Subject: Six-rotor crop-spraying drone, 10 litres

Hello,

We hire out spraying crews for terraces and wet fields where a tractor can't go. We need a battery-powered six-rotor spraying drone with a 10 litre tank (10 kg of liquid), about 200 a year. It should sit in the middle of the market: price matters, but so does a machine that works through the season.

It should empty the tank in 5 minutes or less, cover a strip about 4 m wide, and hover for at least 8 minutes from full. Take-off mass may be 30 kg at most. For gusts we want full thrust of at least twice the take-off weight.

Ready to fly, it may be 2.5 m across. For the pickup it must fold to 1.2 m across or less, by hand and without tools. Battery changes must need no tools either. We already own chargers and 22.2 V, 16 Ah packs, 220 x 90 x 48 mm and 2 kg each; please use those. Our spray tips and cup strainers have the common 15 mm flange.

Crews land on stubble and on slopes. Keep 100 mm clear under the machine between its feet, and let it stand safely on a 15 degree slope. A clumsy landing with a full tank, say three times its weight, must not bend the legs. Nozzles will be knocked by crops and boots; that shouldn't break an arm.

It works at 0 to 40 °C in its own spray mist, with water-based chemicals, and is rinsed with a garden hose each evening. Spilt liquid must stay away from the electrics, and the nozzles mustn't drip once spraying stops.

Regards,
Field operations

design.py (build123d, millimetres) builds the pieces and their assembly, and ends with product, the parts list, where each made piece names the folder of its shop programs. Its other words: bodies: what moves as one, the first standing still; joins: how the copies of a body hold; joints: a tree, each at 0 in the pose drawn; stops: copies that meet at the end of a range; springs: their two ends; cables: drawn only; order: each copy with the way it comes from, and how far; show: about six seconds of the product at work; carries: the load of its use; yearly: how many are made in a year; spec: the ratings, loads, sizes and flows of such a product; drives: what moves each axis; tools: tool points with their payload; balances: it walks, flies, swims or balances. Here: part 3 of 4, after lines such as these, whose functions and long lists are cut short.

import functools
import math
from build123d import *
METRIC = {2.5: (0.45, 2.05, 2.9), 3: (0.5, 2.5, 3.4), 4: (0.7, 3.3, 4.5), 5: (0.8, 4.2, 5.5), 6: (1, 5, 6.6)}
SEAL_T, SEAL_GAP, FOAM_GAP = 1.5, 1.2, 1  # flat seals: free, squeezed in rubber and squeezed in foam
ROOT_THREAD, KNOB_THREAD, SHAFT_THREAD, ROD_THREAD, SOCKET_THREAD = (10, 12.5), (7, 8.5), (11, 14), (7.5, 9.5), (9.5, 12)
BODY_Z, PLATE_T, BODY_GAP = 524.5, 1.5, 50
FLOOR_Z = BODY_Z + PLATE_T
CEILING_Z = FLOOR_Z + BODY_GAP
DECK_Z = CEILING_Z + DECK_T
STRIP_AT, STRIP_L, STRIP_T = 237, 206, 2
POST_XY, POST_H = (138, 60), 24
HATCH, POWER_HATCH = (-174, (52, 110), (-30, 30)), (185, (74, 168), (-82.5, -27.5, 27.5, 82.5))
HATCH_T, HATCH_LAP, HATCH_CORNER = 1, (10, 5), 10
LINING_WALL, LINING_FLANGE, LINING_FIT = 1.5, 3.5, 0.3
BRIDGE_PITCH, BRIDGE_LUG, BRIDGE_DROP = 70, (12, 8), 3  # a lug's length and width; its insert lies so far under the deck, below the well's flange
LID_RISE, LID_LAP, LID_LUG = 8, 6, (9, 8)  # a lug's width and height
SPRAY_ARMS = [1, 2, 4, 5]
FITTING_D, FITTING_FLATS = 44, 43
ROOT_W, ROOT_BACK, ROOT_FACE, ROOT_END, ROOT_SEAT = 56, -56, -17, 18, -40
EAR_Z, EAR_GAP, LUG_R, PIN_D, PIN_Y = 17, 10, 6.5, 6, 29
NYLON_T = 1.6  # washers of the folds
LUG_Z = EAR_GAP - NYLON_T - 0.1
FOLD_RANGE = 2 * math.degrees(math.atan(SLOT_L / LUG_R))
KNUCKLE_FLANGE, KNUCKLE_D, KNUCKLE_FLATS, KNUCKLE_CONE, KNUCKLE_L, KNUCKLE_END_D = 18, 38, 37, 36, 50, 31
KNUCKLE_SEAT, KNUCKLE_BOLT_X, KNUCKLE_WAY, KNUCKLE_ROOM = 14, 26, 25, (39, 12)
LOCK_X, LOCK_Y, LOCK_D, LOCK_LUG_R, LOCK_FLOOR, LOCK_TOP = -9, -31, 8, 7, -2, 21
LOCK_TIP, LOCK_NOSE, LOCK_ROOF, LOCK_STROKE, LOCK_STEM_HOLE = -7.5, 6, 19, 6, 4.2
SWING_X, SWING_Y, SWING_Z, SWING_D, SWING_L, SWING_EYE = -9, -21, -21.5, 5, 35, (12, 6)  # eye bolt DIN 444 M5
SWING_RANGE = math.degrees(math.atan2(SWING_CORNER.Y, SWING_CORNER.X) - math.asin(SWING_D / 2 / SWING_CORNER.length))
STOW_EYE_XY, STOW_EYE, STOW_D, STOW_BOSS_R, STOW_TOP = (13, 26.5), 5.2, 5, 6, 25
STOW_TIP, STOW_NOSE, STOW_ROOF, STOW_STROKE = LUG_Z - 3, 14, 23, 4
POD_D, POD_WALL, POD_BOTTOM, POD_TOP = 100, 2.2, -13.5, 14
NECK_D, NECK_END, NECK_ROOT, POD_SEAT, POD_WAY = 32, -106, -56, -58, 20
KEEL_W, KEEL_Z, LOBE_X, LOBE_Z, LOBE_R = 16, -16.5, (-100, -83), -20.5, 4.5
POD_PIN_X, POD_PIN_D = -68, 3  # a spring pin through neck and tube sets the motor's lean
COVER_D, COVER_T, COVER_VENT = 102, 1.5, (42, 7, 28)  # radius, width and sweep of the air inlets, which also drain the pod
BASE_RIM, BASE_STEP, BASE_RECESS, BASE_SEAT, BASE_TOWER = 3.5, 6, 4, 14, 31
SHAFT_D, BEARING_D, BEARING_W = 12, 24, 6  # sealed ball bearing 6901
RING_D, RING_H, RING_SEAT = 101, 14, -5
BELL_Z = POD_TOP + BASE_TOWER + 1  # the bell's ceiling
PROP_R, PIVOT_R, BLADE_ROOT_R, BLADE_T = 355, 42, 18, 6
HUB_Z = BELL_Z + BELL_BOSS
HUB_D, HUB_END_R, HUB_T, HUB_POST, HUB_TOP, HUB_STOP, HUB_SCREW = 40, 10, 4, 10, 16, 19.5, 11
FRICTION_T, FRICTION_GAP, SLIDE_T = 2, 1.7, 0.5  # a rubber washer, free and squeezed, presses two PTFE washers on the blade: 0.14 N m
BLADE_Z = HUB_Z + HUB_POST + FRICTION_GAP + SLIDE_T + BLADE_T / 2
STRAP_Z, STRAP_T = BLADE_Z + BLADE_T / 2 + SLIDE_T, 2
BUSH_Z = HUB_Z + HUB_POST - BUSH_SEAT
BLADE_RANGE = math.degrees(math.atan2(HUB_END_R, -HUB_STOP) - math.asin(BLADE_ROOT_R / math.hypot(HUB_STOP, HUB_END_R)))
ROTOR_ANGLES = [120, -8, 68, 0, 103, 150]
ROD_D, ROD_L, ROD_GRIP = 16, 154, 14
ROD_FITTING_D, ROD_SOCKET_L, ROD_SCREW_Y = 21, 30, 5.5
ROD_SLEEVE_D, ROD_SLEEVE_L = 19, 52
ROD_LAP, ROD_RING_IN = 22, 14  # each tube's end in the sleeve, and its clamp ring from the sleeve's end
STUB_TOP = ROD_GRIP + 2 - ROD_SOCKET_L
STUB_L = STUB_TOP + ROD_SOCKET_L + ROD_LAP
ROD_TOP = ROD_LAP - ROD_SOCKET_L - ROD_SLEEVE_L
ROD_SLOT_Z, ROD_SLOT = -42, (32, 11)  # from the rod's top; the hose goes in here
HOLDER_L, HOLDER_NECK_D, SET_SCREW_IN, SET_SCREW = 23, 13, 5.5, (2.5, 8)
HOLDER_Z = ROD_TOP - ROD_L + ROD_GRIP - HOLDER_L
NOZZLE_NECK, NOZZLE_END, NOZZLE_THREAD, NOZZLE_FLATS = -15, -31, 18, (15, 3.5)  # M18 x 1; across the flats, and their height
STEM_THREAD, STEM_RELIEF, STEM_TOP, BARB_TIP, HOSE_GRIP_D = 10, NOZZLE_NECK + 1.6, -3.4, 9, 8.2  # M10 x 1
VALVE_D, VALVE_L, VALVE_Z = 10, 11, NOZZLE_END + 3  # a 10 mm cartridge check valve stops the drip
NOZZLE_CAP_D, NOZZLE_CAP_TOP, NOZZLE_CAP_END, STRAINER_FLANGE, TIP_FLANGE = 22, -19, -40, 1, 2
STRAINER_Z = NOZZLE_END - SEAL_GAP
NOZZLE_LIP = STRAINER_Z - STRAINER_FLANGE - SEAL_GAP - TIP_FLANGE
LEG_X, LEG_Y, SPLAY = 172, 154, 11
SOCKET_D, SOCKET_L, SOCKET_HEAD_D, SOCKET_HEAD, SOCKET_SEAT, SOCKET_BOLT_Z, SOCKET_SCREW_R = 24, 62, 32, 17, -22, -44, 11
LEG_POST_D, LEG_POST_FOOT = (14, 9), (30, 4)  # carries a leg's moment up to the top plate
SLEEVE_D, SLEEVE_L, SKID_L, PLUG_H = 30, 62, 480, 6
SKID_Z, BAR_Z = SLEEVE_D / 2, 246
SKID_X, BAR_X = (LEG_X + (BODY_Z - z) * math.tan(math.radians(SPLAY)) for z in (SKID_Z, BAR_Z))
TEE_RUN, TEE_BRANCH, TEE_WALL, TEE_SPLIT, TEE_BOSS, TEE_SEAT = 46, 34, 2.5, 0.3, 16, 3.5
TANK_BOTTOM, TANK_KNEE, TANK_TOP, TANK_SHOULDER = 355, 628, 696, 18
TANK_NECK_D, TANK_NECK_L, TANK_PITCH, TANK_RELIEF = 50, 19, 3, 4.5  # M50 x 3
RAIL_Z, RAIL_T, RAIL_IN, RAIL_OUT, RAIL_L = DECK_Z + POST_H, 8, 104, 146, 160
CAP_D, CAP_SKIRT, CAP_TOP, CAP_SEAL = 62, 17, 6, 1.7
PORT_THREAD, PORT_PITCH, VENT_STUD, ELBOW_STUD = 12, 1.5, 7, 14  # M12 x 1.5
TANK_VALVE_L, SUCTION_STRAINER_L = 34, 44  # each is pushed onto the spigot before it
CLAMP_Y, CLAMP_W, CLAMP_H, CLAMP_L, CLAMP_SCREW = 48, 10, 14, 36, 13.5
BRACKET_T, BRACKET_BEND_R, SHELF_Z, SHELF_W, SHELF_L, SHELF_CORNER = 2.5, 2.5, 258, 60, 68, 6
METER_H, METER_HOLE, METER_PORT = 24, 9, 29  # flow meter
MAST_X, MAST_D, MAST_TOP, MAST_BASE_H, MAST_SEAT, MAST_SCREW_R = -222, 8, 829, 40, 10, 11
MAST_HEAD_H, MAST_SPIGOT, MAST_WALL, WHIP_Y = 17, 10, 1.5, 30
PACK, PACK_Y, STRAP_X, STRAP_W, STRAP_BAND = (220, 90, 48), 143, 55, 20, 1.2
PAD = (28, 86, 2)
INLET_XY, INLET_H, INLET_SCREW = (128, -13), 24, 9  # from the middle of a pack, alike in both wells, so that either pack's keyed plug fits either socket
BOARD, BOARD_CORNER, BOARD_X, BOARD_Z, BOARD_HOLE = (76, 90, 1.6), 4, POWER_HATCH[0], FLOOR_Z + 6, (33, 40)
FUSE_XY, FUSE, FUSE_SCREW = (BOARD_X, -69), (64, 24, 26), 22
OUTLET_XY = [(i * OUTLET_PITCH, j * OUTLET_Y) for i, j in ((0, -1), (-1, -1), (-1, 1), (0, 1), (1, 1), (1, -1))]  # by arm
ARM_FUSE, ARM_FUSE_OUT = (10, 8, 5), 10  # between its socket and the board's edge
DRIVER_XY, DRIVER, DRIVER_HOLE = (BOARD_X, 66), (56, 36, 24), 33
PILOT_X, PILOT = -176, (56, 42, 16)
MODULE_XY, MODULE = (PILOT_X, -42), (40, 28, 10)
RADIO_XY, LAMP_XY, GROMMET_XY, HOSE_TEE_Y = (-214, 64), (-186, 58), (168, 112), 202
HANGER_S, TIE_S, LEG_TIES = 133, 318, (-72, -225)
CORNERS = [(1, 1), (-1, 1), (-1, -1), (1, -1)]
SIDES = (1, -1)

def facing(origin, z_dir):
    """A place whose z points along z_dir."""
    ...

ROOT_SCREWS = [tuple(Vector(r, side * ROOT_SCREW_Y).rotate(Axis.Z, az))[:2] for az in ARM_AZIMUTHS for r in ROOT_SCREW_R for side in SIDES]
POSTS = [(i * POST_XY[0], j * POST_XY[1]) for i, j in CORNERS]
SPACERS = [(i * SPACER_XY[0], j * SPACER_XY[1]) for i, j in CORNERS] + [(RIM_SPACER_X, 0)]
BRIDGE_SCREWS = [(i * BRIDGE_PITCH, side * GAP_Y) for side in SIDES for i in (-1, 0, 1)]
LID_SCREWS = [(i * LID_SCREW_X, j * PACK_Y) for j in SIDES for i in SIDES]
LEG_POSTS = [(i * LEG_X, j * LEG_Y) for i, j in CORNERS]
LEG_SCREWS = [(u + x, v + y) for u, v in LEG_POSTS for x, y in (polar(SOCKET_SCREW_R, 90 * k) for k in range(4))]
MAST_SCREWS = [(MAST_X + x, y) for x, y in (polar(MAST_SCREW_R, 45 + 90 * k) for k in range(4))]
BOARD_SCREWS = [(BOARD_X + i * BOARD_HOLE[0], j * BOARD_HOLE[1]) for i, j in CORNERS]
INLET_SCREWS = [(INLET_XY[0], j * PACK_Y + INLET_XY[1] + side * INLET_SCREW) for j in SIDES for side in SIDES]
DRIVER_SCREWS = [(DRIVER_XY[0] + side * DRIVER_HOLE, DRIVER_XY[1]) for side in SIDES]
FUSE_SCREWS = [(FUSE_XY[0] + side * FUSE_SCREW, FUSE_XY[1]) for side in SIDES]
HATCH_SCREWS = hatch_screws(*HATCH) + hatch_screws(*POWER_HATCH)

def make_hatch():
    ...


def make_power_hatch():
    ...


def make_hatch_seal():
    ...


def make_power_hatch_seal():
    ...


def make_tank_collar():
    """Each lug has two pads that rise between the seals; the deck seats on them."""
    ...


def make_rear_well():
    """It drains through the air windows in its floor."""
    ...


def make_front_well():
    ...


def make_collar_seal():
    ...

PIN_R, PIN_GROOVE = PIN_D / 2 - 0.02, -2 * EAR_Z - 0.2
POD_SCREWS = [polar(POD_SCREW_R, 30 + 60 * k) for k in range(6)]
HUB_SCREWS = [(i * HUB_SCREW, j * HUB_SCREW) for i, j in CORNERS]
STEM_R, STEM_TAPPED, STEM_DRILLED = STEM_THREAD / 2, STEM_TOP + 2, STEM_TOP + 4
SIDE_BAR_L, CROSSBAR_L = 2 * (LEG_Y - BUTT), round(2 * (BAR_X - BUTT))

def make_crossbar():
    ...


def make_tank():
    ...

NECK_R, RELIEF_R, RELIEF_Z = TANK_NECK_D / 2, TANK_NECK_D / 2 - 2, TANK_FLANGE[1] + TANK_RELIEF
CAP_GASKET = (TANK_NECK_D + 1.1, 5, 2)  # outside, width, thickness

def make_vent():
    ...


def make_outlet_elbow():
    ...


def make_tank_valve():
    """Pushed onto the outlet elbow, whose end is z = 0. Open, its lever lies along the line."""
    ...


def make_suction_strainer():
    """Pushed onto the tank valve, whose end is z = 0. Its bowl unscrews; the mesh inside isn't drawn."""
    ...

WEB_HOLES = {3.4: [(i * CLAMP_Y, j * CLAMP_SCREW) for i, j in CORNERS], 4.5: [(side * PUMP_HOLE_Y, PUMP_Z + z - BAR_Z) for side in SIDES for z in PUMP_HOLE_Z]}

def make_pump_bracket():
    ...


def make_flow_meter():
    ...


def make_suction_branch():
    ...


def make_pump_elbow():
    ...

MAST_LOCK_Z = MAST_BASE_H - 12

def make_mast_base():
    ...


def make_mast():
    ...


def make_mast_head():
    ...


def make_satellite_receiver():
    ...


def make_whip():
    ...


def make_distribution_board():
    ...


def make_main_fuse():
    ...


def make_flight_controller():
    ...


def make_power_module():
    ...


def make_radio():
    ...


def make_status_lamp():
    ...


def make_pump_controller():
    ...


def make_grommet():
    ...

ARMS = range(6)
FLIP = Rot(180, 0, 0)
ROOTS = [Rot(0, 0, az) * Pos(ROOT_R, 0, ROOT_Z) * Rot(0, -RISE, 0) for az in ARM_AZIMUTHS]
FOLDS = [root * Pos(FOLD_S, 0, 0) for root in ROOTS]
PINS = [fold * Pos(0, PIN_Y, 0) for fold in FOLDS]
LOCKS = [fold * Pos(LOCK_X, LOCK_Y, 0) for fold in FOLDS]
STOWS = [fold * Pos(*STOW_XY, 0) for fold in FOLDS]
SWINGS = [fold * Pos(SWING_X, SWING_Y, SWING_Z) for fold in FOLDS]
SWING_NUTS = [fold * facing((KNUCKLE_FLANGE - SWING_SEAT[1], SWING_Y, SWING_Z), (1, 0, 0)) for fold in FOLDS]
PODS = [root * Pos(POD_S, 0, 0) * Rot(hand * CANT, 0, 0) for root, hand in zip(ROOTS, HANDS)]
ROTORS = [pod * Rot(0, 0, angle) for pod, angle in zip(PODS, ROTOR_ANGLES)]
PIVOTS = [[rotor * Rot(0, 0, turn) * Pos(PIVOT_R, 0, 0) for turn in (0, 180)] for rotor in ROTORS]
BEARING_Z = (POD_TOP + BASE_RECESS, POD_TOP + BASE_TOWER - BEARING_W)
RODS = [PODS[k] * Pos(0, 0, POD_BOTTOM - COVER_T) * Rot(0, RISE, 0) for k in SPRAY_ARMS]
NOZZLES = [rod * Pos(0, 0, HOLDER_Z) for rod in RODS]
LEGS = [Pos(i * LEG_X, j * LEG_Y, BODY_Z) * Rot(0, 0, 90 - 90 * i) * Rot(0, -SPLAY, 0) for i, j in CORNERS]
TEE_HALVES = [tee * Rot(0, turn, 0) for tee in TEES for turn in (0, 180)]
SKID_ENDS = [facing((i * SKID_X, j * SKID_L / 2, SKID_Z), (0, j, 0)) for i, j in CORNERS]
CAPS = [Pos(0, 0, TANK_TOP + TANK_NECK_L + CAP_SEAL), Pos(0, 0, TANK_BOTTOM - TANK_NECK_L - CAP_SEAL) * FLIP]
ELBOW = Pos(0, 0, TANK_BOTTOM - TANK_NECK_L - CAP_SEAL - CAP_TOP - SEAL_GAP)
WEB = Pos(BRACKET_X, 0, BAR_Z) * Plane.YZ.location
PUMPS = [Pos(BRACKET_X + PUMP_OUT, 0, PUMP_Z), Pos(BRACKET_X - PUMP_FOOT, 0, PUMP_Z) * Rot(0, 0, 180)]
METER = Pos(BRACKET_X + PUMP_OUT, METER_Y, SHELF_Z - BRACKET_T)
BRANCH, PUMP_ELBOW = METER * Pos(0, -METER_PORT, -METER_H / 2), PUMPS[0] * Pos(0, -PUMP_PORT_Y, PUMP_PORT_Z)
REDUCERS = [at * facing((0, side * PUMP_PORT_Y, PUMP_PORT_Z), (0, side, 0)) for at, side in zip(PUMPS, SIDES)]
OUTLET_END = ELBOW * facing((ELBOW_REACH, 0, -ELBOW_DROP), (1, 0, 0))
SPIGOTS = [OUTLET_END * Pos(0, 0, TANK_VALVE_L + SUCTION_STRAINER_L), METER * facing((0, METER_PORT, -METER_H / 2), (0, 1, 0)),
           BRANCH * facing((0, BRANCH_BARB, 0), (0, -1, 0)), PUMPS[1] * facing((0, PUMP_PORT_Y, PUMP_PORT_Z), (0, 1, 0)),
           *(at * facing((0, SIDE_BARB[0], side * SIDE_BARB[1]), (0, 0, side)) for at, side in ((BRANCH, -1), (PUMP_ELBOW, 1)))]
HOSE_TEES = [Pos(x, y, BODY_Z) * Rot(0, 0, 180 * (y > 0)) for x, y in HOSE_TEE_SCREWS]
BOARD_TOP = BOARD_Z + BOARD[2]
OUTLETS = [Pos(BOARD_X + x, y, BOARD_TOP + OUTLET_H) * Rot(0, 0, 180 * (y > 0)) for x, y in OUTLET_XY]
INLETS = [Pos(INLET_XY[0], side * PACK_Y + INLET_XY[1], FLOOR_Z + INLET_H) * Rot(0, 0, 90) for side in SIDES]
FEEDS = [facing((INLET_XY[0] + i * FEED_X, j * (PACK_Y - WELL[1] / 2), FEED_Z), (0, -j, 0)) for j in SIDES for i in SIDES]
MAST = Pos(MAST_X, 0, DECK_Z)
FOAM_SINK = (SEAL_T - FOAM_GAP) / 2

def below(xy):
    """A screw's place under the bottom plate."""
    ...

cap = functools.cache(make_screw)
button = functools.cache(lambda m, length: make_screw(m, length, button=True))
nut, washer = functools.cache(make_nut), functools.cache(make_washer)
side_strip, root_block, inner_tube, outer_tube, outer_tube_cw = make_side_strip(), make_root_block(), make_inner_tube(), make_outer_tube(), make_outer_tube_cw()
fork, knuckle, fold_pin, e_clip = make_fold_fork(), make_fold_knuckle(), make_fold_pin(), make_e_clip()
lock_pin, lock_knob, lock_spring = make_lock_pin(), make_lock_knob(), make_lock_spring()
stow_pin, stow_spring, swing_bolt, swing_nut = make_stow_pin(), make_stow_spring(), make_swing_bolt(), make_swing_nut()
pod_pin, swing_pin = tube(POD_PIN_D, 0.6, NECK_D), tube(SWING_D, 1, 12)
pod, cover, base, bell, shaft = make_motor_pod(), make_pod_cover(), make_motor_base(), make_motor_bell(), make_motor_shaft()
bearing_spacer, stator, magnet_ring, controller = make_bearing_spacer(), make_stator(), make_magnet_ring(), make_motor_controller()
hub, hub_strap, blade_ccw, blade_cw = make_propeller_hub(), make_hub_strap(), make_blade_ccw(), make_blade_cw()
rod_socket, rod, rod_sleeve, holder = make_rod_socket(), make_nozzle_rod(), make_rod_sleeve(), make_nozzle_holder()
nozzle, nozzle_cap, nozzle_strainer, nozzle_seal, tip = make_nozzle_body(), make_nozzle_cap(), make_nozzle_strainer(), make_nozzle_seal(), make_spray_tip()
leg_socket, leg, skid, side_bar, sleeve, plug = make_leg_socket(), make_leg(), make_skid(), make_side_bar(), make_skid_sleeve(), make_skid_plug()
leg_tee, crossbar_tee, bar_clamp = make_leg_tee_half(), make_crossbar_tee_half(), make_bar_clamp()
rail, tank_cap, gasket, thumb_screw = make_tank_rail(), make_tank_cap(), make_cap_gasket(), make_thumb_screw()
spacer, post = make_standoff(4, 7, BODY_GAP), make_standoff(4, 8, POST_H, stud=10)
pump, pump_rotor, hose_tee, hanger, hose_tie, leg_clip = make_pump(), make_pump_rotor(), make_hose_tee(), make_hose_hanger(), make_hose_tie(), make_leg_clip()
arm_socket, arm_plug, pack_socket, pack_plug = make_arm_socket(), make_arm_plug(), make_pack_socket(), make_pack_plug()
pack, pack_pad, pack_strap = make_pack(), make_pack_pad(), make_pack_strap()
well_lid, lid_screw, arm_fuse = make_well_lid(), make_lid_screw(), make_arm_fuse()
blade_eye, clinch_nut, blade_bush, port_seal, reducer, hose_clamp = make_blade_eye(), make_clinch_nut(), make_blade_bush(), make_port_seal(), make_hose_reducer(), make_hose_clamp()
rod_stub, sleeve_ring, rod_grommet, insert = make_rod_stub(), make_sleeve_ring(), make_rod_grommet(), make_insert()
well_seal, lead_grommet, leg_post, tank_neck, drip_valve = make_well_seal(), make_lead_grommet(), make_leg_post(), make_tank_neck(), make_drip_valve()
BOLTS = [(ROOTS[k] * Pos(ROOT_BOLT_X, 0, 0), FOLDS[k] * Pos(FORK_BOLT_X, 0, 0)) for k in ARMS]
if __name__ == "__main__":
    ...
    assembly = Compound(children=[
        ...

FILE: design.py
        *[Rot(0, 0, 60 * k) * Pos(STRIP_AT - STRIP_T / 2, 0, FLOOR_Z + BODY_GAP / 2) * Plane.YZ.location * side_strip for k in range(6)],  # Side strip
        *[Pos(*xy, FLOOR_Z) * spacer for xy in POSTS + SPACERS],  # Spacer
        *[below(xy) * button(4, 10) for xy in ROOT_SCREWS + POSTS + SPACERS],  # Bottom screw
        *[Pos(*xy, DECK_Z) * button(4, 10) for xy in ROOT_SCREWS + SPACERS + LEG_POSTS],  # Top screw
        Pos(0, 0, FLOOR_Z) * make_tank_collar(),  # Tank collar-1
        *[Pos(*xy, CEILING_Z - BRIDGE_DROP) * insert for xy in BRIDGE_SCREWS],  # Bridge insert
        *[Pos(*xy, DECK_Z) * button(3, 10) for xy in BRIDGE_SCREWS],  # Bridge screw
        Pos(0, 0, FLOOR_Z) * make_rear_well(),  # Rear well-1
        Pos(0, 0, FLOOR_Z) * make_front_well(),  # Front well-1
        *[Pos(*xy, DECK_Z + LID_RISE) * insert for xy in LID_SCREWS],  # Lid insert
        *[Rot(0, 0, turn) * Pos(0, 0, DECK_Z + LID_RISE) * well_lid for turn in (0, 180)],  # Well lid
        *[Pos(*xy, DECK_Z + LID_RISE + LINING_WALL) * lid_screw for xy in LID_SCREWS],  # Lid screw
        Pos(0, 0, CEILING_Z - FOAM_GAP - FOAM_SINK) * make_collar_seal(),  # Collar seal-1
        *[Rot(0, 0, turn) * Pos(0, 0, CEILING_Z - FOAM_GAP - FOAM_SINK) * well_seal for turn in (0, 180)],  # Well seal
        *[at * lead_grommet for at in FEEDS],  # Lead grommet
        Pos(HATCH[0], 0, DECK_Z + FOAM_GAP) * make_hatch(),  # Hatch-1
        Pos(HATCH[0], 0, DECK_Z - FOAM_SINK) * make_hatch_seal(),  # Hatch seal-1
        Pos(POWER_HATCH[0], 0, DECK_Z + FOAM_GAP) * make_power_hatch(),  # Power hatch-1
        Pos(POWER_HATCH[0], 0, DECK_Z - FOAM_SINK) * make_power_hatch_seal(),  # Power hatch seal-1
        *[Pos(*xy, CEILING_Z) * FLIP * clinch_nut for xy in HATCH_SCREWS],  # Hatch nut
        *[Pos(*xy, DECK_Z + FOAM_GAP + HATCH_T) * button(3, 6) for xy in HATCH_SCREWS],  # Hatch screw
        *[at * root_block for at in ROOTS],  # Root block
        *[at * Pos(ROOT_SEAT, 0, 0) * inner_tube for at in ROOTS],  # Inner tube
        *[at * facing((0, FITTING_FLATS / 2, 0), (0, 1, 0)) * cap(4, 50) for pair in BOLTS for at in pair],  # Inner bolt
        *[at * facing((0, -FITTING_FLATS / 2, 0), (0, -1, 0)) * nut(4) for pair in BOLTS for at in pair],  # Inner nut
        *[at * fork for at in FOLDS],  # Fold fork
        *[at * knuckle for at in FOLDS],  # Fold knuckle
        *[at * Pos(0, 0, EAR_Z) * fold_pin for at in PINS],  # Fold pin
        *[at * Pos(0, 0, z) * washer(6.4, 12, NYLON_T) for at in PINS for z in (-LUG_Z - NYLON_T, LUG_Z)],  # Fold washer
        *[at * Pos(0, 0, EAR_Z + PIN_GROOVE - 0.75) * Rot(0, 0, -90) * e_clip for at in PINS],  # Fold clip
        *[at * lock_pin for at in LOCKS],  # Lock pin
        *[at * Pos(0, 0, z) * lock_knob for places, z in ((LOCKS, LOCK_TOP), (STOWS, STOW_TOP)) for at in places],  # Lock knob
        *[at * Pos(0, 0, LOCK_NOSE) * lock_spring for at in LOCKS],  # Lock spring
        *[at * stow_pin for at in STOWS],  # Stow pin
        *[at * Pos(0, 0, STOW_NOSE) * stow_spring for at in STOWS],  # Stow spring
        *[at * swing_bolt for at in SWINGS],  # Swing bolt
        *[at * Pos(0, 0, -6) * swing_pin for at in SWINGS],  # Swing pin
        *[at * swing_nut for at in SWING_NUTS],  # Swing nut
        *[at * Pos(KNUCKLE_SEAT, 0, 0) * outer_tube for at in FOLDS[0::2]],  # Outer tube
        *[at * Pos(KNUCKLE_SEAT, 0, 0) * outer_tube_cw for at in FOLDS[1::2]],  # Outer tube CW
        *[at * facing((KNUCKLE_BOLT_X, KNUCKLE_FLATS / 2, 0), (0, 1, 0)) * button(4, 45) for at in FOLDS],  # Outer bolt
        *[at * facing((KNUCKLE_BOLT_X, -KNUCKLE_FLATS / 2, 0), (0, -1, 0)) * nut(4) for at in FOLDS],  # Outer nut
        *[at * pod for at in PODS],  # Motor pod
        *[at * facing((POD_PIN_X, -NECK_D / 2, 0), (0, 1, 0)) * pod_pin for at in PODS],  # Pod pin
        *[at * facing((x, KEEL_W / 2, LOBE_Z), (0, 1, 0)) * cap(3, 16) for at in PODS for x in LOBE_X],  # Pinch screw
        *[at * Pos(0, 0, POD_BOTTOM - COVER_T) * cover for at in PODS],  # Pod cover
        *[at * Pos(*xy, POD_BOTTOM - COVER_T) * FLIP * cap(3, 35) for at in PODS for xy in POD_SCREWS],  # Pod screw
        *[at * Pos(0, 0, POD_BOTTOM) * controller for at in PODS],  # Motor controller
        *[at * Pos(0, 0, POD_TOP) * base for at in PODS],  # Motor base
        *[at * Pos(0, 0, POD_TOP + BASE_SEAT) * stator for at in PODS],  # Stator
        *[at * Pos(0, 0, z) * washer(16.4, BEARING_D, BEARING_W) for at in PODS for z in BEARING_Z],  # Bearing outer ring
        *[at * Pos(0, 0, z) * washer(SHAFT_D, 15.8, BEARING_W) for at in ROTORS for z in BEARING_Z],  # Bearing inner ring
        *[at * Pos(0, 0, BEARING_Z[0] + BEARING_W) * bearing_spacer for at in ROTORS],  # Bearing spacer
        *[at * Pos(0, 0, BELL_Z - 1) * washer(SHAFT_D + 0.1, 16, 1) for at in ROTORS],  # Bearing shim
        *[at * Pos(0, 0, BELL_Z) * bell for at in ROTORS],  # Motor bell
        *[at * Pos(0, 0, BELL_Z + RING_SEAT - RING_H) * magnet_ring for at in ROTORS],  # Magnet ring
        *[at * Pos(0, 0, BELL_Z) * shaft for at in ROTORS],  # Motor shaft
        *[at * Pos(0, 0, BEARING_Z[0] - 1.2) * washer(5.3, 15, 1.2) for at in ROTORS],  # Shaft washer
        *[at * Pos(0, 0, BEARING_Z[0] - 1.2) * FLIP * button(5, 10) for at in ROTORS],  # Shaft screw
        *[at * Pos(0, 0, HUB_Z) * hub for at in ROTORS],  # Propeller hub
        *[at * Pos(*xy, HUB_Z + HUB_T) * cap(3, 10) for at in ROTORS for xy in HUB_SCREWS],  # Hub screw
        *[at * Pos(0, 0, BLADE_Z) * blade_ccw for pair in PIVOTS[0::2] for at in pair],  # Blade CCW
        *[at * Pos(0, 0, BLADE_Z) * blade_cw for pair in PIVOTS[1::2] for at in pair],  # Blade CW
        *[at * Pos(0, 0, BLADE_Z - BLADE_T / 2) * blade_eye for pair in PIVOTS for at in pair],  # Blade eye
        *[at * Pos(0, 0, z - SLIDE_T) * washer(8.4, 16, SLIDE_T) for pair in PIVOTS for z in (BLADE_Z - BLADE_T / 2, STRAP_Z) for at in pair],  # Blade washer
        *[at * Pos(0, 0, HUB_Z + HUB_POST + (FRICTION_GAP - FRICTION_T) / 2) * washer(8.4, 16, FRICTION_T) for pair in PIVOTS for at in pair],  # Friction washer
        *[at * Pos(0, 0, BUSH_Z) * blade_bush for pair in PIVOTS for at in pair],  # Blade bush
        *[at * Pos(0, 0, STRAP_Z) * hub_strap for at in ROTORS],  # Hub strap
        *[at * Pos(0, 0, STRAP_Z + STRAP_T) * cap(5, 20) for pair in PIVOTS for at in pair],  # Blade bolt
        *[at * rod_socket for at in RODS],  # Rod socket
        *[PODS[k] * Pos(0, side * ROD_SCREW_Y, POD_BOTTOM) * button(3, 8) for k in SPRAY_ARMS for side in SIDES],  # Rod screw
        *[at * Pos(0, 0, ROD_TOP) * rod for at in RODS],  # Nozzle rod
        *[at * Pos(0, 0, ROD_TOP + ROD_SLOT_Z) * rod_grommet for at in RODS],  # Rod grommet
        *[at * Pos(0, 0, STUB_TOP - STUB_L) * rod_stub for at in RODS],  # Rod stub
        *[at * Pos(0, 0, -ROD_SOCKET_L - ROD_SLEEVE_L) * rod_sleeve for at in RODS],  # Rod sleeve
        *[at * Pos(0, 0, -ROD_SOCKET_L - z - 3) * sleeve_ring for at in RODS for z in (ROD_RING_IN, ROD_SLEEVE_L - ROD_RING_IN)],  # Sleeve ring
        *[at * facing((-ROD_D / 2 - SET_SCREW[1], 0, z), (-1, 0, 0)) * cap(*SET_SCREW) for at in RODS for z in (SET_SCREW_IN - ROD_SOCKET_L, HOLDER_Z + HOLDER_L - SET_SCREW_IN)],  # Rod lock screw
        *[at * holder for at in NOZZLES],  # Nozzle holder
        *[at * nozzle for at in NOZZLES],  # Nozzle body
        *[at * Pos(0, 0, VALVE_Z) * drip_valve for at in NOZZLES],  # Drip valve
        *[at * Pos(0, 0, STRAINER_Z) * nozzle_strainer for at in NOZZLES],  # Nozzle strainer
        *[at * Pos(0, 0, z + (SEAL_GAP - SEAL_T) / 2) * nozzle_seal for at in NOZZLES for z in (STRAINER_Z, NOZZLE_LIP + TIP_FLANGE)],  # Nozzle seal
        *[at * Pos(0, 0, NOZZLE_LIP) * tip for at in NOZZLES],  # Spray tip
        *[at * nozzle_cap for at in NOZZLES],  # Nozzle cap
        *[at * Pos(HANGER_S, 0, 0) * hanger for at in ROOTS],  # Hose hanger
        *[ROOTS[k] * Pos(TIE_S, 0, 0) * hose_tie for k in SPRAY_ARMS],  # Hose tie
        *[at * leg_socket for at in LEGS],  # Leg socket
        *[Pos(*xy, FLOOR_Z) * leg_post for xy in LEG_POSTS],  # Leg post
        *[Pos(*xy, FLOOR_Z + LEG_POST_FOOT[1]) * button(4, 14) for xy in LEG_SCREWS],  # Socket screw
        *[at * Pos(0, 0, SOCKET_SEAT) * leg for at in LEGS],  # Leg
        *[at * facing((SOCKET_D / 2, 0, SOCKET_BOLT_Z), (1, 0, 0)) * button(3, 30) for at in LEGS],  # Leg bolt
        *[at * facing((-SOCKET_D / 2, 0, SOCKET_BOLT_Z), (-1, 0, 0)) * nut(3) for at in LEGS],  # Leg nut
        *[facing((side * SKID_X, -SKID_L / 2, SKID_Z), (0, 1, 0)) * skid for side in SIDES],  # Skid
        *[facing((side * BAR_X, -SIDE_BAR_L / 2, BAR_Z), (0, 1, 0)) * Rot(0, 0, -side * SPLAY) * side_bar for side in SIDES],  # Side bar
        facing((-CROSSBAR_L / 2, 0, BAR_Z), (1, 0, 0)) * make_crossbar(),  # Crossbar-1
        *[at * leg_tee for at in TEE_HALVES[:16]],  # Leg tee half
        *[at * crossbar_tee for at in TEE_HALVES[16:]],  # Crossbar tee half
        *[at * Pos(TEE_BOSS, TEE_BOSS, TEE_SEAT) * cap(3, 12) for at in TEE_HALVES],  # Tee screw
        *[at * Pos(-TEE_BOSS, TEE_BOSS, TEE_SEAT) * nut(3) for at in TEE_HALVES],  # Tee nut
        *[at * Pos(0, 0, -SLEEVE_L) * sleeve for at in SKID_ENDS],  # Skid sleeve
        *[at * plug for at in SKID_ENDS],  # Skid plug
        Pos(0, 0, TANK_BOTTOM) * make_tank(),  # Tank-1
        *[at * tank_neck for at in (Pos(0, 0, TANK_TOP), Pos(0, 0, TANK_BOTTOM) * FLIP)],  # Tank neck
        *[Pos(*xy, DECK_Z) * post for xy in POSTS],  # Tank post
        *[Rot(0, 0, turn) * Pos(POST_XY[0], 0, RAIL_Z) * rail for turn in (0, 180)],  # Tank rail
        *[Pos(*xy, RAIL_Z + RAIL_T) * thumb_screw for xy in POSTS],  # Thumb screw
        CAPS[0] * tank_cap,  # Filler cap-1
        CAPS[1] * tank_cap,  # Outlet cap-1
        *[at * Pos(0, 0, -CAP_GASKET[2]) * gasket for at in CAPS],  # Cap gasket
        *[at * Pos(0, 0, CAP_TOP + (SEAL_GAP - SEAL_T) / 2) * port_seal for at in CAPS],  # Port seal
        CAPS[0] * Pos(0, 0, CAP_TOP + SEAL_GAP) * make_vent(),  # Vent-1
        ELBOW * make_outlet_elbow(),  # Outlet elbow-1
        OUTLET_END * make_tank_valve(),  # Tank valve-1
        OUTLET_END * Pos(0, 0, TANK_VALVE_L) * make_suction_strainer(),  # Suction strainer-1
        WEB * make_pump_bracket(),  # Pump bracket-1
        *[Pos(BAR_X, side * CLAMP_Y, BAR_Z) * Rot(90, 0, turn) * bar_clamp for side in SIDES for turn in (0, 180)],  # Bar clamp
        *[WEB * Pos(*xy, BRACKET_T) * cap(3, 35) for xy in WEB_HOLES[3.4]],  # Clamp screw
        *[WEB * Pos(*xy, -2 * CLAMP_H) * FLIP * nut(3) for xy in WEB_HOLES[3.4]],  # Clamp nut
        *[at * pump for at in PUMPS],  # Pump
        *[at * pump_rotor for at in PUMPS],  # Pump rotor
        *[WEB * Pos(*xy, BRACKET_T + 3) * button(4, 16) for xy in WEB_HOLES[4.5]],  # Pump screw
        *[WEB * Pos(*xy, -3) * FLIP * nut(4) for xy in WEB_HOLES[4.5]],  # Pump nut
        METER * make_flow_meter(),  # Flow meter-1
        *[METER * Pos(0, side * METER_HOLE, BRACKET_T) * button(3, 8) for side in SIDES],  # Meter screw
        BRANCH * make_suction_branch(),  # Suction branch-1
        PUMP_ELBOW * make_pump_elbow(),  # Pump elbow-1
        *[at * reducer for at in REDUCERS],  # Hose reducer
        *[at * hose_clamp for at in SPIGOTS],  # Hose clamp
        *[at * hose_tee for at in HOSE_TEES],  # Hose tee
        *[at * Pos(0, 0, PLATE_T) * button(3, 10) for at in HOSE_TEES],  # Hose tee screw
        *[at * Pos(0, 0, -3) * FLIP * nut(3) for at in HOSE_TEES],  # Hose tee nut
        *[LEGS[0] * Plane((0, 0, z), x_dir=(0, 0, -1), z_dir=(0, -1, 0)).location * leg_clip for z in LEG_TIES],  # Leg clip
        MAST * make_mast_base(),  # Mast base-1
        *[Pos(*xy, DECK_Z + 3) * button(3, 10) for xy in MAST_SCREWS],  # Mast screw
        *[Pos(*xy, CEILING_Z) * FLIP * nut(3) for xy in MAST_SCREWS],  # Mast nut
        MAST * Pos(0, 0, MAST_SEAT) * make_mast(),  # Mast-1

        MAST * facing((-MAST_D / 2 - 6, 0, MAST_LOCK_Z), (-1, 0, 0)) * cap(3, 6),  # Mast lock screw-1
        Pos(MAST_X, 0, MAST_TOP) * make_mast_head(),  # Mast head-1
        Pos(MAST_X, 0, MAST_TOP) * make_satellite_receiver(),  # Satellite receiver-1
        Pos(MAST_X, WHIP_Y, BODY_Z) * make_whip(),  # Whip antenna-1
        Pos(MAST_X, WHIP_Y, FLOOR_Z) * nut(6, thin=True),  # Whip nut-1
        Pos(BOARD_X, 0, BOARD_Z) * make_distribution_board(),  # Distribution board-1
        *[Pos(*xy, FLOOR_Z) * washer(3.2, 6, BOARD_Z - FLOOR_Z) for xy in BOARD_SCREWS],  # Board spacer
        *[below(xy) * button(3, 14) for xy in BOARD_SCREWS],  # Board screw
        *[Pos(*xy, BOARD_TOP) * nut(3) for xy in BOARD_SCREWS],  # Board nut
        *[Pos(BOARD_X + x, y + math.copysign(ARM_FUSE_OUT, y), BOARD_TOP) * arm_fuse for x, y in OUTLET_XY],  # Arm fuse
        *[at * arm_socket for at in OUTLETS],  # Arm socket
        *[at * arm_plug for at in OUTLETS],  # Arm plug
        *[at * pack_socket for at in INLETS],  # Pack socket
        *[below(xy) * button(3, 8) for xy in INLET_SCREWS],  # Pack socket screw
        *[at * pack_plug for at in INLETS],  # Pack plug
        Pos(*FUSE_XY, FLOOR_Z) * make_main_fuse(),  # Main fuse-1
        *[below(xy) * button(3, 8) for xy in FUSE_SCREWS],  # Fuse screw
        *[Pos(i * STRAP_X, j * PACK_Y, FLOOR_Z) * pack_pad for i, j in CORNERS],  # Pack pad
        *[Pos(0, side * PACK_Y, FLOOR_Z + PAD[2]) * pack for side in SIDES],  # Battery pack
        *[Pos(i * STRAP_X, j * PACK_Y, FLOOR_Z) * pack_strap for i, j in CORNERS],  # Pack strap
        Pos(PILOT_X, 0, FLOOR_Z) * make_flight_controller(),  # Flight controller-1
        Pos(*RADIO_XY, FLOOR_Z) * make_radio(),  # Radio-1
        below(LAMP_XY) * make_status_lamp(),  # Status lamp-1
        Pos(*MODULE_XY, FLOOR_Z) * make_power_module(),  # Power module-1
        Pos(*DRIVER_XY, FLOOR_Z) * make_pump_controller(),  # Pump controller-1
        *[below(xy) * button(3, 10) for xy in DRIVER_SCREWS],  # Pump controller screw
        *[Pos(*xy, FLOOR_Z + 2) * nut(3) for xy in DRIVER_SCREWS],  # Pump controller nut
        Pos(*GROMMET_XY, BODY_Z) * make_grommet(),  # Grommet-1
    ])


# ---------------------------------------------------------------- product

def point(place, x=0, y=0, z=0):
    return [round(v, 3) for v in (place * Pos(x, y, z)).position]


def way(place, x=0, y=0, z=0):
    return [round(v, 6) for v in ((place * Pos(x, y, z)).position - place.position).normalized()]


def one(name, k=0):
    return f"{name}-{k + 1}"


def batch(name, count, k=0):
    """The k-th batch of count copies."""
    return [one(name, k * count + i) for i in range(count)]


def made(name, material, finish, **more):
    return {name: {"folder": name.lower().replace(" ", "_"), "material": material, "finish": finish, **more}}


def bought(name, what, finish=None, **more):
    return {name: {"bought": what, **({"finish": finish} if finish else {}), **more}}


def thread(male, d, start, end, pitch=None):
    """Between two points, or two heights on the piece's axis."""
    ends = [list(v) if isinstance(v, (tuple, list)) else [0, 0, v] for v in (start, end)]
    return {"male": male, "d": d, "pitch": pitch or METRIC[d][0], "from": ends[0], "to": ends[1]}


ALU, STRONG, SHEET, LAMINATE, STAINLESS, NYLON = "aluminium 6061-T6", "aluminium 7075-T6", "aluminium 5052-H32", "phenolic laminate", "stainless steel 420", "PA6-GF30"
BLACK, CARBON, BRIGHT, DARK = "#1c1d20 anodised aluminium", "#25272b anodised aluminium", "anodised aluminium", "black plastic"
BLACK_STEEL = "blackened steel"
CAP_THREADS = [thread(False, TANK_NECK_D, -CAP_SKIRT, -TANK_RELIEF, TANK_PITCH), thread(False, PORT_THREAD, CAP_TOP, 0, PORT_PITCH)]
PUMP_UNIT = "motor-driven diaphragm pump 12 V 36 W, 2.5 L/min, PP head, EPDM diaphragm, with a stainless bypass valve that opens at 0.35 MPa"
MOTOR_UNIT = "frameless outer-rotor motor 92 x 12, 36 slots, 42 magnets, 110 rpm/V, 50 V 2000 W"

PIECES = {
    **made("Bottom plate", STRONG, CARBON), **made("Top plate", STRONG, CARBON), **made("Hatch", STRONG, CARBON), **made("Side strip", LAMINATE, "#2c2e33 plastic"),
    **made("Power hatch", STRONG, CARBON), **made("Tank collar", "PA12", DARK), **made("Rear well", "PA12", DARK), **made("Front well", "PA12", DARK), **made("Well lid", "PA12", DARK),
    **made("Hatch seal", "foam", "black rubber"), **made("Power hatch seal", "foam", "black rubber"), **made("Collar seal", "foam", "black rubber"), **made("Well seal", "foam", "black rubber"),
    **made("Root block", ALU, BLACK), **made("Inner tube", ALU, CARBON), **made("Outer tube", ALU, CARBON), **made("Outer tube CW", ALU, CARBON),
    **made("Fold fork", ALU, BLACK), **made("Fold knuckle", ALU, BLACK), **made("Fold pin", STAINLESS, "stainless steel"),
    **made("Lock pin", STAINLESS, "stainless steel", threads=[thread(True, 4, LOCK_TOP + 6, LOCK_TOP - 1)]),
    **made("Stow pin", STAINLESS, "stainless steel", threads=[thread(True, 4, STOW_TOP + 6, STOW_TOP - 1)]), **made("Stow spring", "stainless steel 304", "stainless steel"),
    **made("Lock knob", ALU, BLACK, threads=[thread(False, 4, 0, KNOB_THREAD[0])]), **made("Lock spring", "stainless steel 304", "stainless steel"),
    **made("Motor pod", ALU, BLACK), **made("Pod cover", STRONG, BLACK), **made("Motor base", ALU, BLACK), **made("Motor bell", ALU, BLACK),
    **made("Motor shaft", STAINLESS, "stainless steel"), **made("Bearing spacer", ALU, "aluminium"),
    **made("Propeller hub", STRONG, BLACK), **made("Hub strap", ALU, BLACK), **made("Blade bush", STAINLESS, "stainless steel"),
    **made("Blade CCW", NYLON, "#35363a plastic"), **made("Blade CW", NYLON, "#35363a plastic"), **made("Blade eye", "brass C360", "brass"),
    **made("Rod socket", ALU, BRIGHT), **made("Rod stub", ALU, CARBON), **made("Nozzle rod", ALU, CARBON), **made("Rod sleeve", "silicone", "black rubber"),
    **made("Nozzle holder", ALU, BRIGHT, threads=[thread(False, STEM_THREAD, NOZZLE_NECK, STEM_TAPPED, 1)]),
    **made("Nozzle body", ALU, BRIGHT, threads=[thread(True, STEM_THREAD, STEM_TOP, STEM_RELIEF, 1), thread(True, NOZZLE_THREAD, NOZZLE_END, NOZZLE_NECK, 1)]),
    **made("Nozzle cap", ALU, BRIGHT, threads=[thread(False, NOZZLE_THREAD, NOZZLE_CAP_TOP, NOZZLE_END - 1, 1)]),
    **made("Leg socket", ALU, BRIGHT), **made("Leg post", STRONG, BLACK), **made("Leg", STRONG, CARBON), **made("Skid", ALU, CARBON), **made("Side bar", ALU, CARBON), **made("Crossbar", ALU, CARBON),
    **made("Leg tee half", NYLON, DARK), **made("Crossbar tee half", NYLON, DARK), **made("Skid sleeve", "foam", "#77777f rubber"), **made("Skid plug", "rubber EPDM", "black rubber"),
    **made("Tank", "HDPE", "#e9eaea plastic"), **made("Tank neck", "HDPE", "#e9eaea plastic", threads=[thread(True, TANK_NECK_D, TANK_NECK_L, RELIEF_Z, TANK_PITCH)]),
    **made("Tank rail", "acetal (POM)", "white plastic"), **made("Cap gasket", "rubber EPDM", "black rubber"),
    **made("Filler cap", "PP", "white plastic", folder="tank_cap", threads=CAP_THREADS), **made("Outlet cap", "PP", DARK, folder="tank_cap", threads=CAP_THREADS),
    **made("Pack pad", "rubber EPDM", "black rubber"), **made("Pump bracket", SHEET, BLACK), **made("Bar clamp", ALU, BLACK),
    **made("Mast base", ALU, BRIGHT), **made("Mast", STRONG, CARBON), **made("Mast head", ALU, BLACK), **made("Distribution board", "FR4", "green"),

    **bought("Stator", MOTOR_UNIT, "copper", material="steel", grams=270),
    **bought("Magnet ring", MOTOR_UNIT, "steel", material="steel", grams=112),
    **bought("Motor controller", "potted field-oriented motor controller, 6 to 14 cells, 80 A", "#30343a plastic", grams=85),
    **bought("Bearing outer ring", "BEARING 6901"), **bought("Bearing inner ring", "BEARING 6901"),
    **bought("Bearing shim", "shim ring 12 x 16 x 1", "stainless steel", material="stainless steel 304", grams=0.7),
    **bought("Shaft washer", "large washer ISO 7093 M5", "stainless steel", material="stainless steel 304", grams=1.5),
    **bought("Battery pack", "lithium polymer battery 6S 22.2 V 16 Ah 15C with protection and thermistor", "#3a3f4a plastic", grams=2000),
    **bought("Pack strap", "hook-and-loop strap 20 x 400", "black fabric", material="fabric", grams=5),
    **bought("Pack socket", "sealed anti-spark socket IP67, two poles, 150 A, 280 A for 30 s", "yellow plastic", grams=12, threads=[thread(False, 3, (side * INLET_SCREW, 0, -INLET_H), (side * INLET_SCREW, 0, 8 - INLET_H)) for side in SIDES]),
    **bought("Pack plug", "sealed anti-spark angle plug IP67 with pull handle, two poles, 150 A, 280 A for 30 s", DARK, grams=13),
    **bought("Main fuse", "MIDI fuse 58 V 150 A in a covered holder", DARK, grams=32, threads=[thread(False, 3, (side * FUSE_SCREW, 0, 0), (side * FUSE_SCREW, 0, 8)) for side in SIDES]),
    **bought("Arm fuse", "soldered board fuse 60 V 50 A", "white plastic", grams=2),
    **bought("Arm socket", "board socket XT60, 60 A", "yellow plastic", grams=4), **bought("Arm plug", "angle plug XT60, 60 A", "yellow plastic", grams=5),
    **bought("Flight controller", "flight controller with inertial sensors and barometer, 5 V 3 W", "#4a4d55 paint", grams=60),
    **bought("Power module", "power module, 11 to 60 V in, 5 V 3 A out", "#4a4d55 paint", grams=25),
    **bought("Pump controller", "potted step-down pump controller, 15 to 60 V in, 12 V 15 A out", "#4a4d55 paint", grams=95),
    **bought("Radio", "radio receiver 2.4 GHz, 5 V 1 W", DARK, grams=14), **bought("Status lamp", "status lamp 5 V 1 W", "white plastic", grams=10),
    **bought("Satellite receiver", "satellite receiver with compass, 5 V 0.5 W", "#45474f plastic", grams=40),
    **bought("Whip antenna", "whip antenna 2.4 GHz with bulkhead stud", DARK, grams=9, threads=[thread(True, 6, 9, 0)]),
    **bought("Pump", PUMP_UNIT, DARK, grams=190), **bought("Pump rotor", PUMP_UNIT, "steel", grams=70),
    **bought("Flow meter", "turbine flow meter 0.3 to 6 L/min, 5 V", DARK, grams=28, threads=[thread(False, 3, (0, side * METER_HOLE, 0), (0, side * METER_HOLE, -7)) for side in SIDES]),
    **bought("Suction branch", "push-in tee, 10 mm to two hose barbs", "#c9cbcc plastic", material="acetal (POM)", grams=7),
    **bought("Pump elbow", "push-in elbow, 10 mm to hose barb", "#c9cbcc plastic", material="acetal (POM)", grams=6),
    **bought("Hose reducer", "push-in reducer, 10 mm to 8 mm hose", DARK, material="acetal (POM)", grams=5),
    **bought("Hose clamp", "spring hose clamp 12 x 7", "stainless steel", material="stainless steel 304", grams=2),
    **bought("Sleeve ring", "stepless crimp ring 19 x 6", BLACK_STEEL, material="stainless steel 304", grams=1.7),
    **bought("Rod grommet", "oval grommet 30 x 9 for a 1 mm wall", "black rubber", material="rubber EPDM", grams=0.5),
    **bought("Port seal", "flat seal 17 x 12 x 1.5", "black rubber", material="rubber EPDM", grams=0.2),
    **bought("Hose tee", "push-in tee for 8 mm hose, with fixing eye", DARK, material="acetal (POM)", grams=9),
    **bought("Outlet elbow", "swivel elbow M12 x 1.5 to 10 mm spigot", "stainless steel", material="stainless steel 304", grams=45, threads=[thread(True, PORT_THREAD, ELBOW_STUD, 0, PORT_PITCH)]),
    **bought("Tank valve", "push-in ball valve, 10 mm to 10 mm spigot", DARK, material="acetal (POM)", grams=11),
    **bought("Suction strainer", "in-line strainer with screwed bowl, 50 mesh, 10 mm push-in to 10 mm spigot", "white plastic", material="PP", grams=8),
    **bought("Vent", "breather plug M12 x 1.5", "white plastic", material="PP", grams=2, threads=[thread(True, PORT_THREAD, 0, -VENT_STUD, PORT_PITCH)]),
    **bought("Nozzle strainer", "cup strainer for spray tips, 50 mesh", "blue plastic", material="PP", grams=0.5),
    **bought("Drip valve", "cartridge check valve 10 x 11 with O-ring, opens at 0.07 MPa", "white plastic", material="acetal (POM)", grams=1),
    **bought("Nozzle seal", "flat seal 16.8 x 9.2 x 1.5", "black rubber", material="rubber EPDM", grams=0.3),
    **bought("Spray tip", "flat-fan spray tip 110-015", "#b9703c plastic", material="acetal (POM)", grams=2),
    **bought("Hose hanger", "cable tie 4.8 x 200, black", DARK, material="PA6", grams=1, flexible=True),
    **bought("Hose tie", "cable tie 4.8 x 150, white", "white plastic", material="PA6", grams=1, flexible=True),
    **bought("Leg clip", "cable tie 8 x 150, black", DARK, material="PA6", grams=2, flexible=True),
    **bought("Grommet", "grommet 11 x 15 x 1.5", "black rubber", material="rubber EPDM", grams=1),
    **bought("Lead grommet", "grommet 6.5 x 10 x 1.5", "black rubber", material="rubber EPDM", grams=0.5),
    **bought("Swing bolt", "eye bolt DIN 444 B M5 x 35", BLACK_STEEL, material="stainless steel 304", grams=8.8, threads=[thread(True, 5, (SWING_L, 0, 0), (SWING_L - 16, 0, 0))]),
    **bought("Swing pin", "spring pin ISO 8752 5 x 12", BLACK_STEEL, material="stainless spring steel 301", grams=1.2),
    **bought("Swing nut", "flat knurled nut M5, 20 x 5", BLACK_STEEL, material="stainless steel 304", grams=9.5, threads=[thread(False, 5, 0, 5)]),
    **bought("Pod pin", "spring pin ISO 8752 3 x 32", BLACK_STEEL, material="stainless spring steel 301", grams=1.1),
    **bought("Spacer", "hexagon spacer M4 x 50, tapped", BLACK, material=ALU, grams=4, threads=[thread(False, 4, 0, 12), thread(False, 4, BODY_GAP, BODY_GAP - 12)]),
    **bought("Tank post", "hexagon spacer M4 x 24 with stud", BRIGHT, material=ALU, grams=3.5, threads=[thread(True, 4, 0, -10), thread(False, 4, POST_H, POST_H - 12)]),
    **bought("Thumb screw", "knurled thumb screw DIN 464 M4 x 16, with locking patch", BLACK, material=ALU, grams=4, threads=[thread(True, 4, 0, -16)]),
    **bought("Lid screw", "knurled thumb screw DIN 464 M3 x 8, with locking patch", BLACK, material=ALU, grams=1.3, threads=[thread(True, 3, 0, -8)]),
    **bought("Board spacer", "spacer sleeve 3.2 x 6 x 6", "white plastic", material="PA6", grams=0.2),
    **bought("Fold washer", "NYLON M6"), **bought("Blade washer", "PTFE washer 8.4 x 16 x 0.5", "white plastic", material="PTFE", grams=0.16),
    **bought("Friction washer", "rubber washer 8.4 x 16 x 2, 50 Shore A", "black rubber", material="rubber EPDM", grams=0.35),
    **bought("Hatch nut", "CLINCH M3"), **bought("Bridge insert", "INSERT M3x6"), **bought("Lid insert", "INSERT M3x6"), **bought("Fold clip", "DIN6799 5"), **bought("Whip nut", "ISO4035 M6"),
}
for size, names in {
    "ISO7380 M4x10": ["Bottom screw", "Top screw"], "ISO7380 M4x14": ["Socket screw"], "ISO7380 M4x16": ["Pump screw"], "ISO7380 M4x45": ["Outer bolt"], "ISO4762 M4x50": ["Inner bolt"],
    "ISO7380 M3x6": ["Hatch screw"], "ISO7380 M3x8": ["Rod screw", "Meter screw", "Pack socket screw", "Fuse screw"], "ISO7380 M3x10": ["Hose tee screw", "Mast screw", "Pump controller screw", "Bridge screw"],
    "ISO7380 M3x14": ["Board screw"], "ISO7380 M3x30": ["Leg bolt"], "ISO7380 M5x10": ["Shaft screw"],
    "ISO4762 M2.5x8": ["Rod lock screw"], "ISO4762 M3x6": ["Mast lock screw"], "ISO4762 M3x10": ["Hub screw"], "ISO4762 M3x12": ["Tee screw"], "ISO4762 M3x16": ["Pinch screw"],
    "ISO4762 M3x35": ["Pod screw", "Clamp screw"], "ISO4762 M5x20": ["Blade bolt"], "ISO10511 M4": ["Inner nut", "Outer nut", "Pump nut"],
    "ISO10511 M3": ["Leg nut", "Tee nut", "Clamp nut", "Hose tee nut", "Mast nut", "Board nut", "Pump controller nut"],
}.items():
    for name in names:
        PIECES.update(bought(name, size, BLACK_STEEL))

TEE_NAMES = [batch("Leg tee half", 2, k) for k in range(8)] + [batch("Crossbar tee half", 2, k) for k in range(2)]
BLADES = [batch("Blade CW" if k % 2 else "Blade CCW", 2, k // 2) for k in ARMS]
OUTER_TUBES = [one("Outer tube CW" if k % 2 else "Outer tube", k // 2) for k in ARMS]
ROD_PIECES = ["Rod socket", "Rod stub", "Nozzle rod", "Rod grommet", "Rod sleeve", "Nozzle holder", "Nozzle body", "Drip valve", "Nozzle strainer", "Spray tip", "Nozzle cap", "Hose tie"]
WELLS = ["Rear well-1", "Front well-1"]
ROD_PAIRS = ["Rod screw", "Rod lock screw", "Sleeve ring", "Nozzle seal"]
SLACKEN = 900  # degrees that a swing nut is backed off

BODIES, JOINS, JOINTS, STOPS, SPRINGS, DRIVES, STOWED = {"frame": []}, [], [], [], [], [], []
for k in ARMS:
    n = k + 1
    arm, lock, stow, swing, draw, rotor, fold = (f"{name} {n}" for name in ("arm", "lock", "stow", "swing", "draw", "rotor", "fold"))
    blades = [f"blade {n}a", f"blade {n}b"]
    fork, knuckle, hub = one("Fold fork", k), one("Fold knuckle", k), one("Propeller hub", k)
    BODIES[arm] = [OUTER_TUBES[k], *(one(name, k) for name in ("Fold knuckle", "Outer bolt", "Outer nut", "Motor pod", "Pod pin", "Pod cover", "Motor controller", "Motor base", "Stator")),
                   *batch("Pinch screw", 2, k), *batch("Pod screw", 6, k), *batch("Bearing outer ring", 2, k)]
    BODIES[swing], BODIES[draw] = [one("Swing bolt", k)], [one("Swing nut", k)]
    BODIES[rotor] = [*(one(name, k) for name in ("Motor bell", "Magnet ring", "Motor shaft", "Bearing spacer", "Bearing shim", "Shaft washer", "Shaft screw", "Propeller hub", "Hub strap")),
                     *batch("Bearing inner ring", 2, k), *batch("Hub screw", 4, k), *batch("Blade washer", 4, k), *(copy for name in ("Friction washer", "Blade bush", "Blade bolt") for copy in batch(name, 2, k))]
    JOINS += [[one("Inner tube", k), one("Root block", k), "glue"], [one("Inner tube", k), fork, "glue"], [OUTER_TUBES[k], knuckle, "glue"],
              [one("Motor pod", k), OUTER_TUBES[k], "clamp"], [one("Pod pin", k), one("Motor pod", k), "press"], [one("Hose hanger", k), one("Inner tube", k), "tie"], [one("Motor controller", k), one("Pod cover", k), "glue"],
              [one("Stator", k), one("Motor base", k), "glue"], [one("Magnet ring", k), one("Motor bell", k), "glue"], [one("Motor shaft", k), one("Motor bell", k), "press"],
              # The outer rings slip into their seats with retaining compound, so the bearings keep their own play
              *([ring, one("Motor base", k), "glue"] for ring in batch("Bearing outer ring", 2, k)), *([ring, one("Motor shaft", k), "press"] for ring in batch("Bearing inner ring", 2, k)),
              [one("Fold clip", k), one("Fold pin", k), "snap"], [one("Swing pin", k), fork, "press"], [one("Arm socket", k), "Distribution board-1", "solder"], [one("Arm fuse", k), "Distribution board-1", "solder"],
              [one("Arm plug", k), one("Arm socket", k), "press"]]  # held by its sprung contacts, and pulled by hand
    for screw, count, into in (("Shaft screw", 1, "Motor shaft"), ("Hub screw", 4, "Motor bell"), ("Blade bolt", 2, "Propeller hub"), ("Pod screw", 6, "Motor base"), ("Pinch screw", 2, "Motor pod")):
        JOINS += [[copy, one(into, k), "glue"] for copy in batch(screw, count, k)]
    for name, at, pin, knob, spring, nose, roof, stroke in ((lock, LOCKS[k], "Lock pin", k, "Lock spring", LOCK_NOSE, LOCK_ROOF, LOCK_STROKE),
                                                            (stow, STOWS[k], "Stow pin", 6 + k, "Stow spring", STOW_NOSE, STOW_ROOF, STOW_STROKE)):
        BODIES[name] = pin, knob = [one(pin, k), one("Lock knob", knob)]
        JOINS.append([knob, pin, "glue"])
        JOINTS.append({"name": name, "type": "slide", "on": "frame", "moves": name, "at": point(at), "axis": way(at, z=1), "range": [0, stroke]})
        STOPS += [{"joint": name, "at": 0, "between": [knob, fork]}, {"joint": name, "at": stroke, "between": [pin, fork]}]
        SPRINGS.append({"copy": one(spring, k), "from": [name, point(at, z=nose)], "to": ["frame", point(at, z=roof)]})
    # Before an arm folds, its hub is set across it, the blades are laid back along it, and the swing bolt is slackened and swung out
    STOWED.append({rotor: 90 - ROTOR_ANGLES[k], blades[0]: 90, blades[1]: -90, draw: SLACKEN, swing: 90, lock: LOCK_STROKE, stow: STOW_STROKE})
    JOINTS += [{"name": fold, "type": "hinge", "on": "frame", "moves": arm, "at": point(PINS[k]), "axis": way(PINS[k], z=1), "range": [0, round(FOLD_RANGE, 1)],
                "after": {**STOWED[k], f"rotor {n % 6 + 1}": 90 - ROTOR_ANGLES[n % 6]}, "holds_by": [one("Lock pin", k), knuckle]},
               {"name": swing, "type": "hinge", "on": "frame", "moves": swing, "at": point(SWINGS[k]), "axis": way(SWINGS[k], z=-1), "range": [0, round(SWING_RANGE, 1)],
                "after": {draw: SLACKEN}, "holds_by": [one("Swing nut", k), knuckle]},
               {"name": draw, "type": "screw", "on": swing, "moves": draw, "at": point(SWING_NUTS[k]), "axis": way(SWING_NUTS[k], z=1), "pitch": METRIC[5][0], "range": [0, 4000], "comes_out": True},
               {"name": rotor, "type": "hinge", "on": arm, "moves": rotor, "at": point(PODS[k], z=BELL_Z), "axis": way(PODS[k], z=1)}]
    STOPS += [*({"joint": fold, "at": at, "between": [knuckle, fork]} for at in (0, round(FOLD_RANGE, 1))),
              *({"joint": swing, "at": at, "between": [one("Swing bolt", k), piece]} for at, piece in ((0, knuckle), (round(SWING_RANGE, 1), fork)))]
    DRIVES.append({"joint": rotor, "by": [one("Stator", k), one("Magnet ring", k)], "rated": 1.8, "peak": 3.5, "speed": 25200, "brake": False})
    for i, name in enumerate(blades):
        BODIES[name] = [BLADES[k][i], one("Blade eye", 2 * k + i)]
        JOINS.append([*BODIES[name], "overmould"])
        ends = [side * round(BLADE_RANGE, 1) for side in (-1, 1)]
        JOINTS.append({"name": name, "type": "hinge", "on": rotor, "moves": name, "at": point(PIVOTS[k][i], z=BLADE_Z), "axis": way(PODS[k], z=1), "range": ends,
                       "holds_by": [one("Blade washer", 4 * k + i), BLADES[k][i]]})
        STOPS += [{"joint": name, "at": at, "between": [BLADES[k][i], hub]} for at in ends]
for r, k in enumerate(SPRAY_ARMS):
    BODIES[f"arm {k + 1}"] += [*(one(name, r) for name in ROD_PIECES), *(copy for name in ROD_PAIRS for copy in batch(name, 2, r))]
    JOINS += [*([one("Rod sleeve", r), one(name, r), "press"] for name in ("Rod stub", "Nozzle rod")), *([ring, one("Rod sleeve", r), "crimp"] for ring in batch("Sleeve ring", 2, r)),
              [one("Rod grommet", r), one("Nozzle rod", r), "snap"], [one("Hose tie", r), OUTER_TUBES[k], "tie"]]
for k in range(2):
    name = f"pump {k + 1}"
    BODIES[name] = [one("Pump rotor", k)]
    JOINTS.append({"name": name, "type": "hinge", "on": "frame", "moves": name, "at": point(PUMPS[k], z=30), "axis": [0, 0, 1]})
    DRIVES.append({"joint": name, "by": [one("Pump", k), one("Pump rotor", k)], "rated": 0.08, "peak": 0.15, "speed": 18000, "brake": False})
    JOINS += [[one("Leg clip", k), "Leg-1", "tie"], [one("Pack plug", k), one("Pack socket", k), "press"]]  # the plug is held by its sprung contacts
BODIES["filler"] = ["Filler cap-1", "Cap gasket-1", "Port seal-1", "Vent-1"]
JOINTS.append({"name": "filler", "type": "screw", "on": "frame", "moves": "filler", "at": point(CAPS[0]), "axis": [0, 0, 1], "pitch": TANK_PITCH, "range": [0, 1920], "comes_out": True})
for k, (i, j) in enumerate(CORNERS):
    JOINS += [[one("Skid sleeve", k), one("Skid", i < 0), "press"], [one("Skid plug", k), one("Skid", i < 0), "press"],
              [one("Pack pad", k), "Bottom plate-1", "glue"], [one("Pack strap", k), one("Battery pack", j < 0), "tie"]]  # the strap closes by hook and loop
# These sit on adhesive foam pads, which aren't drawn
JOINS += [["Satellite receiver-1", "Mast head-1", "glue"], *([name, "Bottom plate-1", "glue"] for name in ("Flight controller-1", "Radio-1", "Status lamp-1", "Power module-1"))]
JOINS += [["Mast head-1", "Mast-1", "glue"], ["Grommet-1", "Bottom plate-1", "snap"], *([nut, "Top plate-1", "press"] for nut in batch("Hatch nut", len(HATCH_SCREWS))),
          *([neck, "Tank-1", "weld"] for neck in batch("Tank neck", 2)), *([name, "Bottom plate-1", "glue"] for name in ("Tank collar-1", *WELLS)),
          *([copy, WELLS[k // 2], "snap"] for k, copy in enumerate(batch("Lead grommet", 4))), *([copy, "Tank collar-1", "press"] for copy in batch("Bridge insert", len(BRIDGE_SCREWS))),
          *([copy, WELLS[k // 2], "press"] for k, copy in enumerate(batch("Lid insert", 4))),
          ["Cap gasket-1", "Filler cap-1", "press"], ["Cap gasket-2", "Outlet cap-1", "press"],
          *([clamp, spigot, "clamp"] for clamp, spigot in zip(batch("Hose clamp", 6), ("Suction strainer-1", "Flow meter-1", "Suction branch-1", "Pump-2", "Suction branch-1", "Pump elbow-1")))]
# Push-in fittings grip by a collet and seal by an O-ring of their own, and let go at a push
JOINS += [[fitting, port, "press"] for fitting, port in (("Tank valve-1", "Outlet elbow-1"), ("Suction strainer-1", "Tank valve-1"), ("Pump elbow-1", "Pump-1"), ("Suction branch-1", "Flow meter-1"), ("Hose reducer-1", "Pump-1"), ("Hose reducer-2", "Pump-2"))]


def put(copies, direction=None, travel=30):
    copies = [copies] if isinstance(copies, str) else copies
    return {"put": copies, "from": direction, "travel": travel} if direction else {"put": copies}


def wound(copies):
    return {"put": copies, "in_place": "tied"}


def group(name, *steps):
    return {"group": name, "steps": list(steps)}


ABOVE, BELOW, RIGHT, LEFT = [0, 0, 1], [0, 0, -1], [1, 0, 0], [-1, 0, 0]
